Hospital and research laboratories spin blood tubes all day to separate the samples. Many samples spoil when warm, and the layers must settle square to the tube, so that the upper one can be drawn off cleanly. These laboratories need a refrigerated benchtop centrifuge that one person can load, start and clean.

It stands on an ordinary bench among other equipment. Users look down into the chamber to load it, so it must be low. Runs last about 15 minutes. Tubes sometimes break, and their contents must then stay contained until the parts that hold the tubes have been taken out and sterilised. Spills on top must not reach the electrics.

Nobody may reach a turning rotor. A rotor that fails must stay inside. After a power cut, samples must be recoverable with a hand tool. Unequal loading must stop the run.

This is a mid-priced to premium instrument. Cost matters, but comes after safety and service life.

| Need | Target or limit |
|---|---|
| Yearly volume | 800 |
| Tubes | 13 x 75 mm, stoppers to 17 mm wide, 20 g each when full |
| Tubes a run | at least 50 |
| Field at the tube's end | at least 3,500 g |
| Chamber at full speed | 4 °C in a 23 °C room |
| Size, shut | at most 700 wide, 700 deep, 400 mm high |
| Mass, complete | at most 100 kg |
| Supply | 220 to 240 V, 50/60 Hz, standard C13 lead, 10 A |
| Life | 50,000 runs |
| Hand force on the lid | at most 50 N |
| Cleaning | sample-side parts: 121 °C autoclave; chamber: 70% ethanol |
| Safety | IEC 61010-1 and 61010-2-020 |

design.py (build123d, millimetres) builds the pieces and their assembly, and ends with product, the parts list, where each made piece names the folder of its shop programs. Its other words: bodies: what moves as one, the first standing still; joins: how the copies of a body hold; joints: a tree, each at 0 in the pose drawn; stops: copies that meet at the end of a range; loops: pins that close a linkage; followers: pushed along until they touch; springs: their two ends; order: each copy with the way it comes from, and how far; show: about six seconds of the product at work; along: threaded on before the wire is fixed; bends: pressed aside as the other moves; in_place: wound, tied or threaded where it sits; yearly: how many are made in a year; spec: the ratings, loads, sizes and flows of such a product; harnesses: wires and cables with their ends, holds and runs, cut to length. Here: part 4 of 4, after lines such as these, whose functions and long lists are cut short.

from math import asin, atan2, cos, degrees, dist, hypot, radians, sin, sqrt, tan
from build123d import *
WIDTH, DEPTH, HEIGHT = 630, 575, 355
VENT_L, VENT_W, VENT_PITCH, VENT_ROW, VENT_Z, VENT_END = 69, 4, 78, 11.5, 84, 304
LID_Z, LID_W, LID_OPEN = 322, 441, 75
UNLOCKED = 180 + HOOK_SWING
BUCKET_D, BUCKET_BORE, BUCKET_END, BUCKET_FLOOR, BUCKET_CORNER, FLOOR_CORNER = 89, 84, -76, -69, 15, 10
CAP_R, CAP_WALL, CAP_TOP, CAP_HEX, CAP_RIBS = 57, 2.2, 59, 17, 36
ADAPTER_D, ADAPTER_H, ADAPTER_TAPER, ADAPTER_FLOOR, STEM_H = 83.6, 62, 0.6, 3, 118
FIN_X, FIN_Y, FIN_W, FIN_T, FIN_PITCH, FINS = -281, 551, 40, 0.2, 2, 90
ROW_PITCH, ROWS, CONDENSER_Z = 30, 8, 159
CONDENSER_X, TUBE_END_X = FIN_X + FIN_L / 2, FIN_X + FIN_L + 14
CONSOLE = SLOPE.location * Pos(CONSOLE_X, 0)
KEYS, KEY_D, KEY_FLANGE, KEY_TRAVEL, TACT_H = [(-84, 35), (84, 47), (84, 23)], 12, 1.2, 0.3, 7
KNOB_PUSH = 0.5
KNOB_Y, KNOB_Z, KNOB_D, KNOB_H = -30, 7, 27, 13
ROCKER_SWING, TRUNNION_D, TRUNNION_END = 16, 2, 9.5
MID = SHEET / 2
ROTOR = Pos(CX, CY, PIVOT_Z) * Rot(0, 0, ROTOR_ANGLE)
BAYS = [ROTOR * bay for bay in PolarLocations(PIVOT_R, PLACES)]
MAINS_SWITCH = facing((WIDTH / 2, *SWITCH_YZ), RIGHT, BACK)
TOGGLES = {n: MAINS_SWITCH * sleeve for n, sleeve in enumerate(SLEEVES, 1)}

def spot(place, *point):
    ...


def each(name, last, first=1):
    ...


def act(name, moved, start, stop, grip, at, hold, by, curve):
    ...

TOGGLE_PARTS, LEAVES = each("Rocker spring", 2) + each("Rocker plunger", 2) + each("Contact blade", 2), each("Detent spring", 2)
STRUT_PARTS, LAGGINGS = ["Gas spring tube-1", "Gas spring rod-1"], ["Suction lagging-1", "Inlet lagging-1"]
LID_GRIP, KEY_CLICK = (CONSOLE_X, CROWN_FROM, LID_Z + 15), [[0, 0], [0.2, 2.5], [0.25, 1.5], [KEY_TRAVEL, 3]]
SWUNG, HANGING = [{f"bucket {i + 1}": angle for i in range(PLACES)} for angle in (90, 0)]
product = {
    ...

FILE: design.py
    "spec": {
        "size": [WIDTH, 625, HEIGHT], "grams": 78300,
        "volts": 230, "watts": 1000, "rpm": 4500, "rcf": 3620, "range_c": [-10, 40],
        "mates": [["Adapter-1", "13x75 hole"]], "wetted": ["Adapter-1", "Bucket-1", "Bucket cap-1"], "meets": ["water", "ethanol", "autoclave"],
        "flows": [{"of": "air", "in": [VENT_L / 2 - VENT_END, MID, VENT_Z + VENT_ROW / 2], "out": [CONDENSER_X + VENT_PITCH / 2, DEPTH - MID, CONDENSER_Z + 4], "bore": FIN_PITCH - FIN_T}],
        "acts": [
            act("switch on", "rocker", 0, ROCKER_SWING, "Rocker-1", spot(MAINS_SWITCH, 0, -8, 8), "Tub-1",
                each("Rocker spring", 2) + [[f"Rocker plunger-{n}", f"Contact blade-{n}"] for n in TOGGLES], [[0, 5.6], [4, 5.1], [8, 0.9], [12, -2.5], [15.5, -2.7], [ROCKER_SWING, 3]]),
            act("key press", "open key", 0, KEY_TRAVEL, "Open key-1", spot(CONSOLE, *KEYS[1], 8.2), "Tub-1", ["bought snap dome"], KEY_CLICK),
            act("door", "lid", 0, LID_OPEN, "Lid-1", LID_GRIP, "Tub-1", STRUT_PARTS, [[0, 7], [20, 0], [45, -7], [LID_OPEN, -18]]),
            act("rotor fix", "rotor screw", 3600, 0, "Rotor screw-1", spot(ROTOR, 0, 0, 5), "Rotor yoke-1", [["Rotor screw-1", "Rotor yoke-1"]], [[3600, 30], [40, 30], [0, 7500]]),
            {"act": "tube from hole", "mate": "13x75", "hold": "Adapter-1", "curve": [[0, 0.2], [ADAPTER_H, 0.15]], "source": "worked"},
            act("screw cap", "cap", 1260, 0, "Bucket cap-1", spot(BAYS[0], 0, 0, CAP_TOP - 2), "Bucket-1", [["Bucket cap-1", "Bucket-1"], ["Bucket cap-1", "O-ring-1"]],
                [[1260, 40], [720, 40], [360, 1500], [30, 1500], [0, 2500]]),
            act("bucket swing", "bucket 1", 0, 90, "Bucket-1", spot(BAYS[0], BUCKET_D / 2, 0, -55), "Rotor yoke-1", [["Bucket-1", "Pivot pin-1"]], [[0, 0.2], [45, 1.5], [90, 2]]),
            act("lid close", "lid", LID_OPEN, 0, "Lid-1", LID_GRIP, "Tub-1", STRUT_PARTS, [[LID_OPEN, 27], [45, 16], [20, 9], [1, 4], [0, 30]]),
            act("knob detent", "knob.turn", 0, 18, "Knob-1", spot(CONSOLE, 0, KNOB_Y, KNOB_Z + KNOB_H / 2), "Tub-1",
                [[leaf, "Encoder shaft-1"] for leaf in LEAVES], [[0, 4.5], [4, 8.5], [7, 13], [9, 2], [11, -8], [18, -2.5]]),
            act("knob push", "knob.slide", 0, KNOB_PUSH, "Knob-1", spot(CONSOLE, 0, KNOB_Y, KNOB_Z + KNOB_H), "Tub-1",
                ["Snap dome-1", "bought snap dome"], [[0, 2.8], [0.14, 5.5], [0.37, 3.4], [KNOB_PUSH, 6.5]]),
            act("key press", "start key", 0, KEY_TRAVEL, "Start key-1", spot(CONSOLE, *KEYS[0], 8.2), "Tub-1", ["bought snap dome"], KEY_CLICK),
        ],
    },
    "show": [
        {"move": {"rocker": ROCKER_SWING, "knob.turn": 90}, "light": True, "seconds": 0.5},
        {"move": {"start key": KEY_TRAVEL}, "seconds": 0.2},
        {"move": {"start key": 0, "rotor": 720, "fan": 720, **SWUNG}, "seconds": 0.6},
        {"move": {"rotor": 1080, "fan": 1440, "open key": KEY_TRAVEL, **HANGING}, "seconds": 0.5},
        {"move": {"open key": 0, "lock": UNLOCKED}, "seconds": 0.4},
        {"move": {"lid": LID_OPEN}, "seconds": 1.2},
        {"move": {"rotor": 1440, **SWUNG}, "seconds": 1.5},
        {"move": {"rotor": 1620, **HANGING}, "seconds": 1.2},
    ],
}
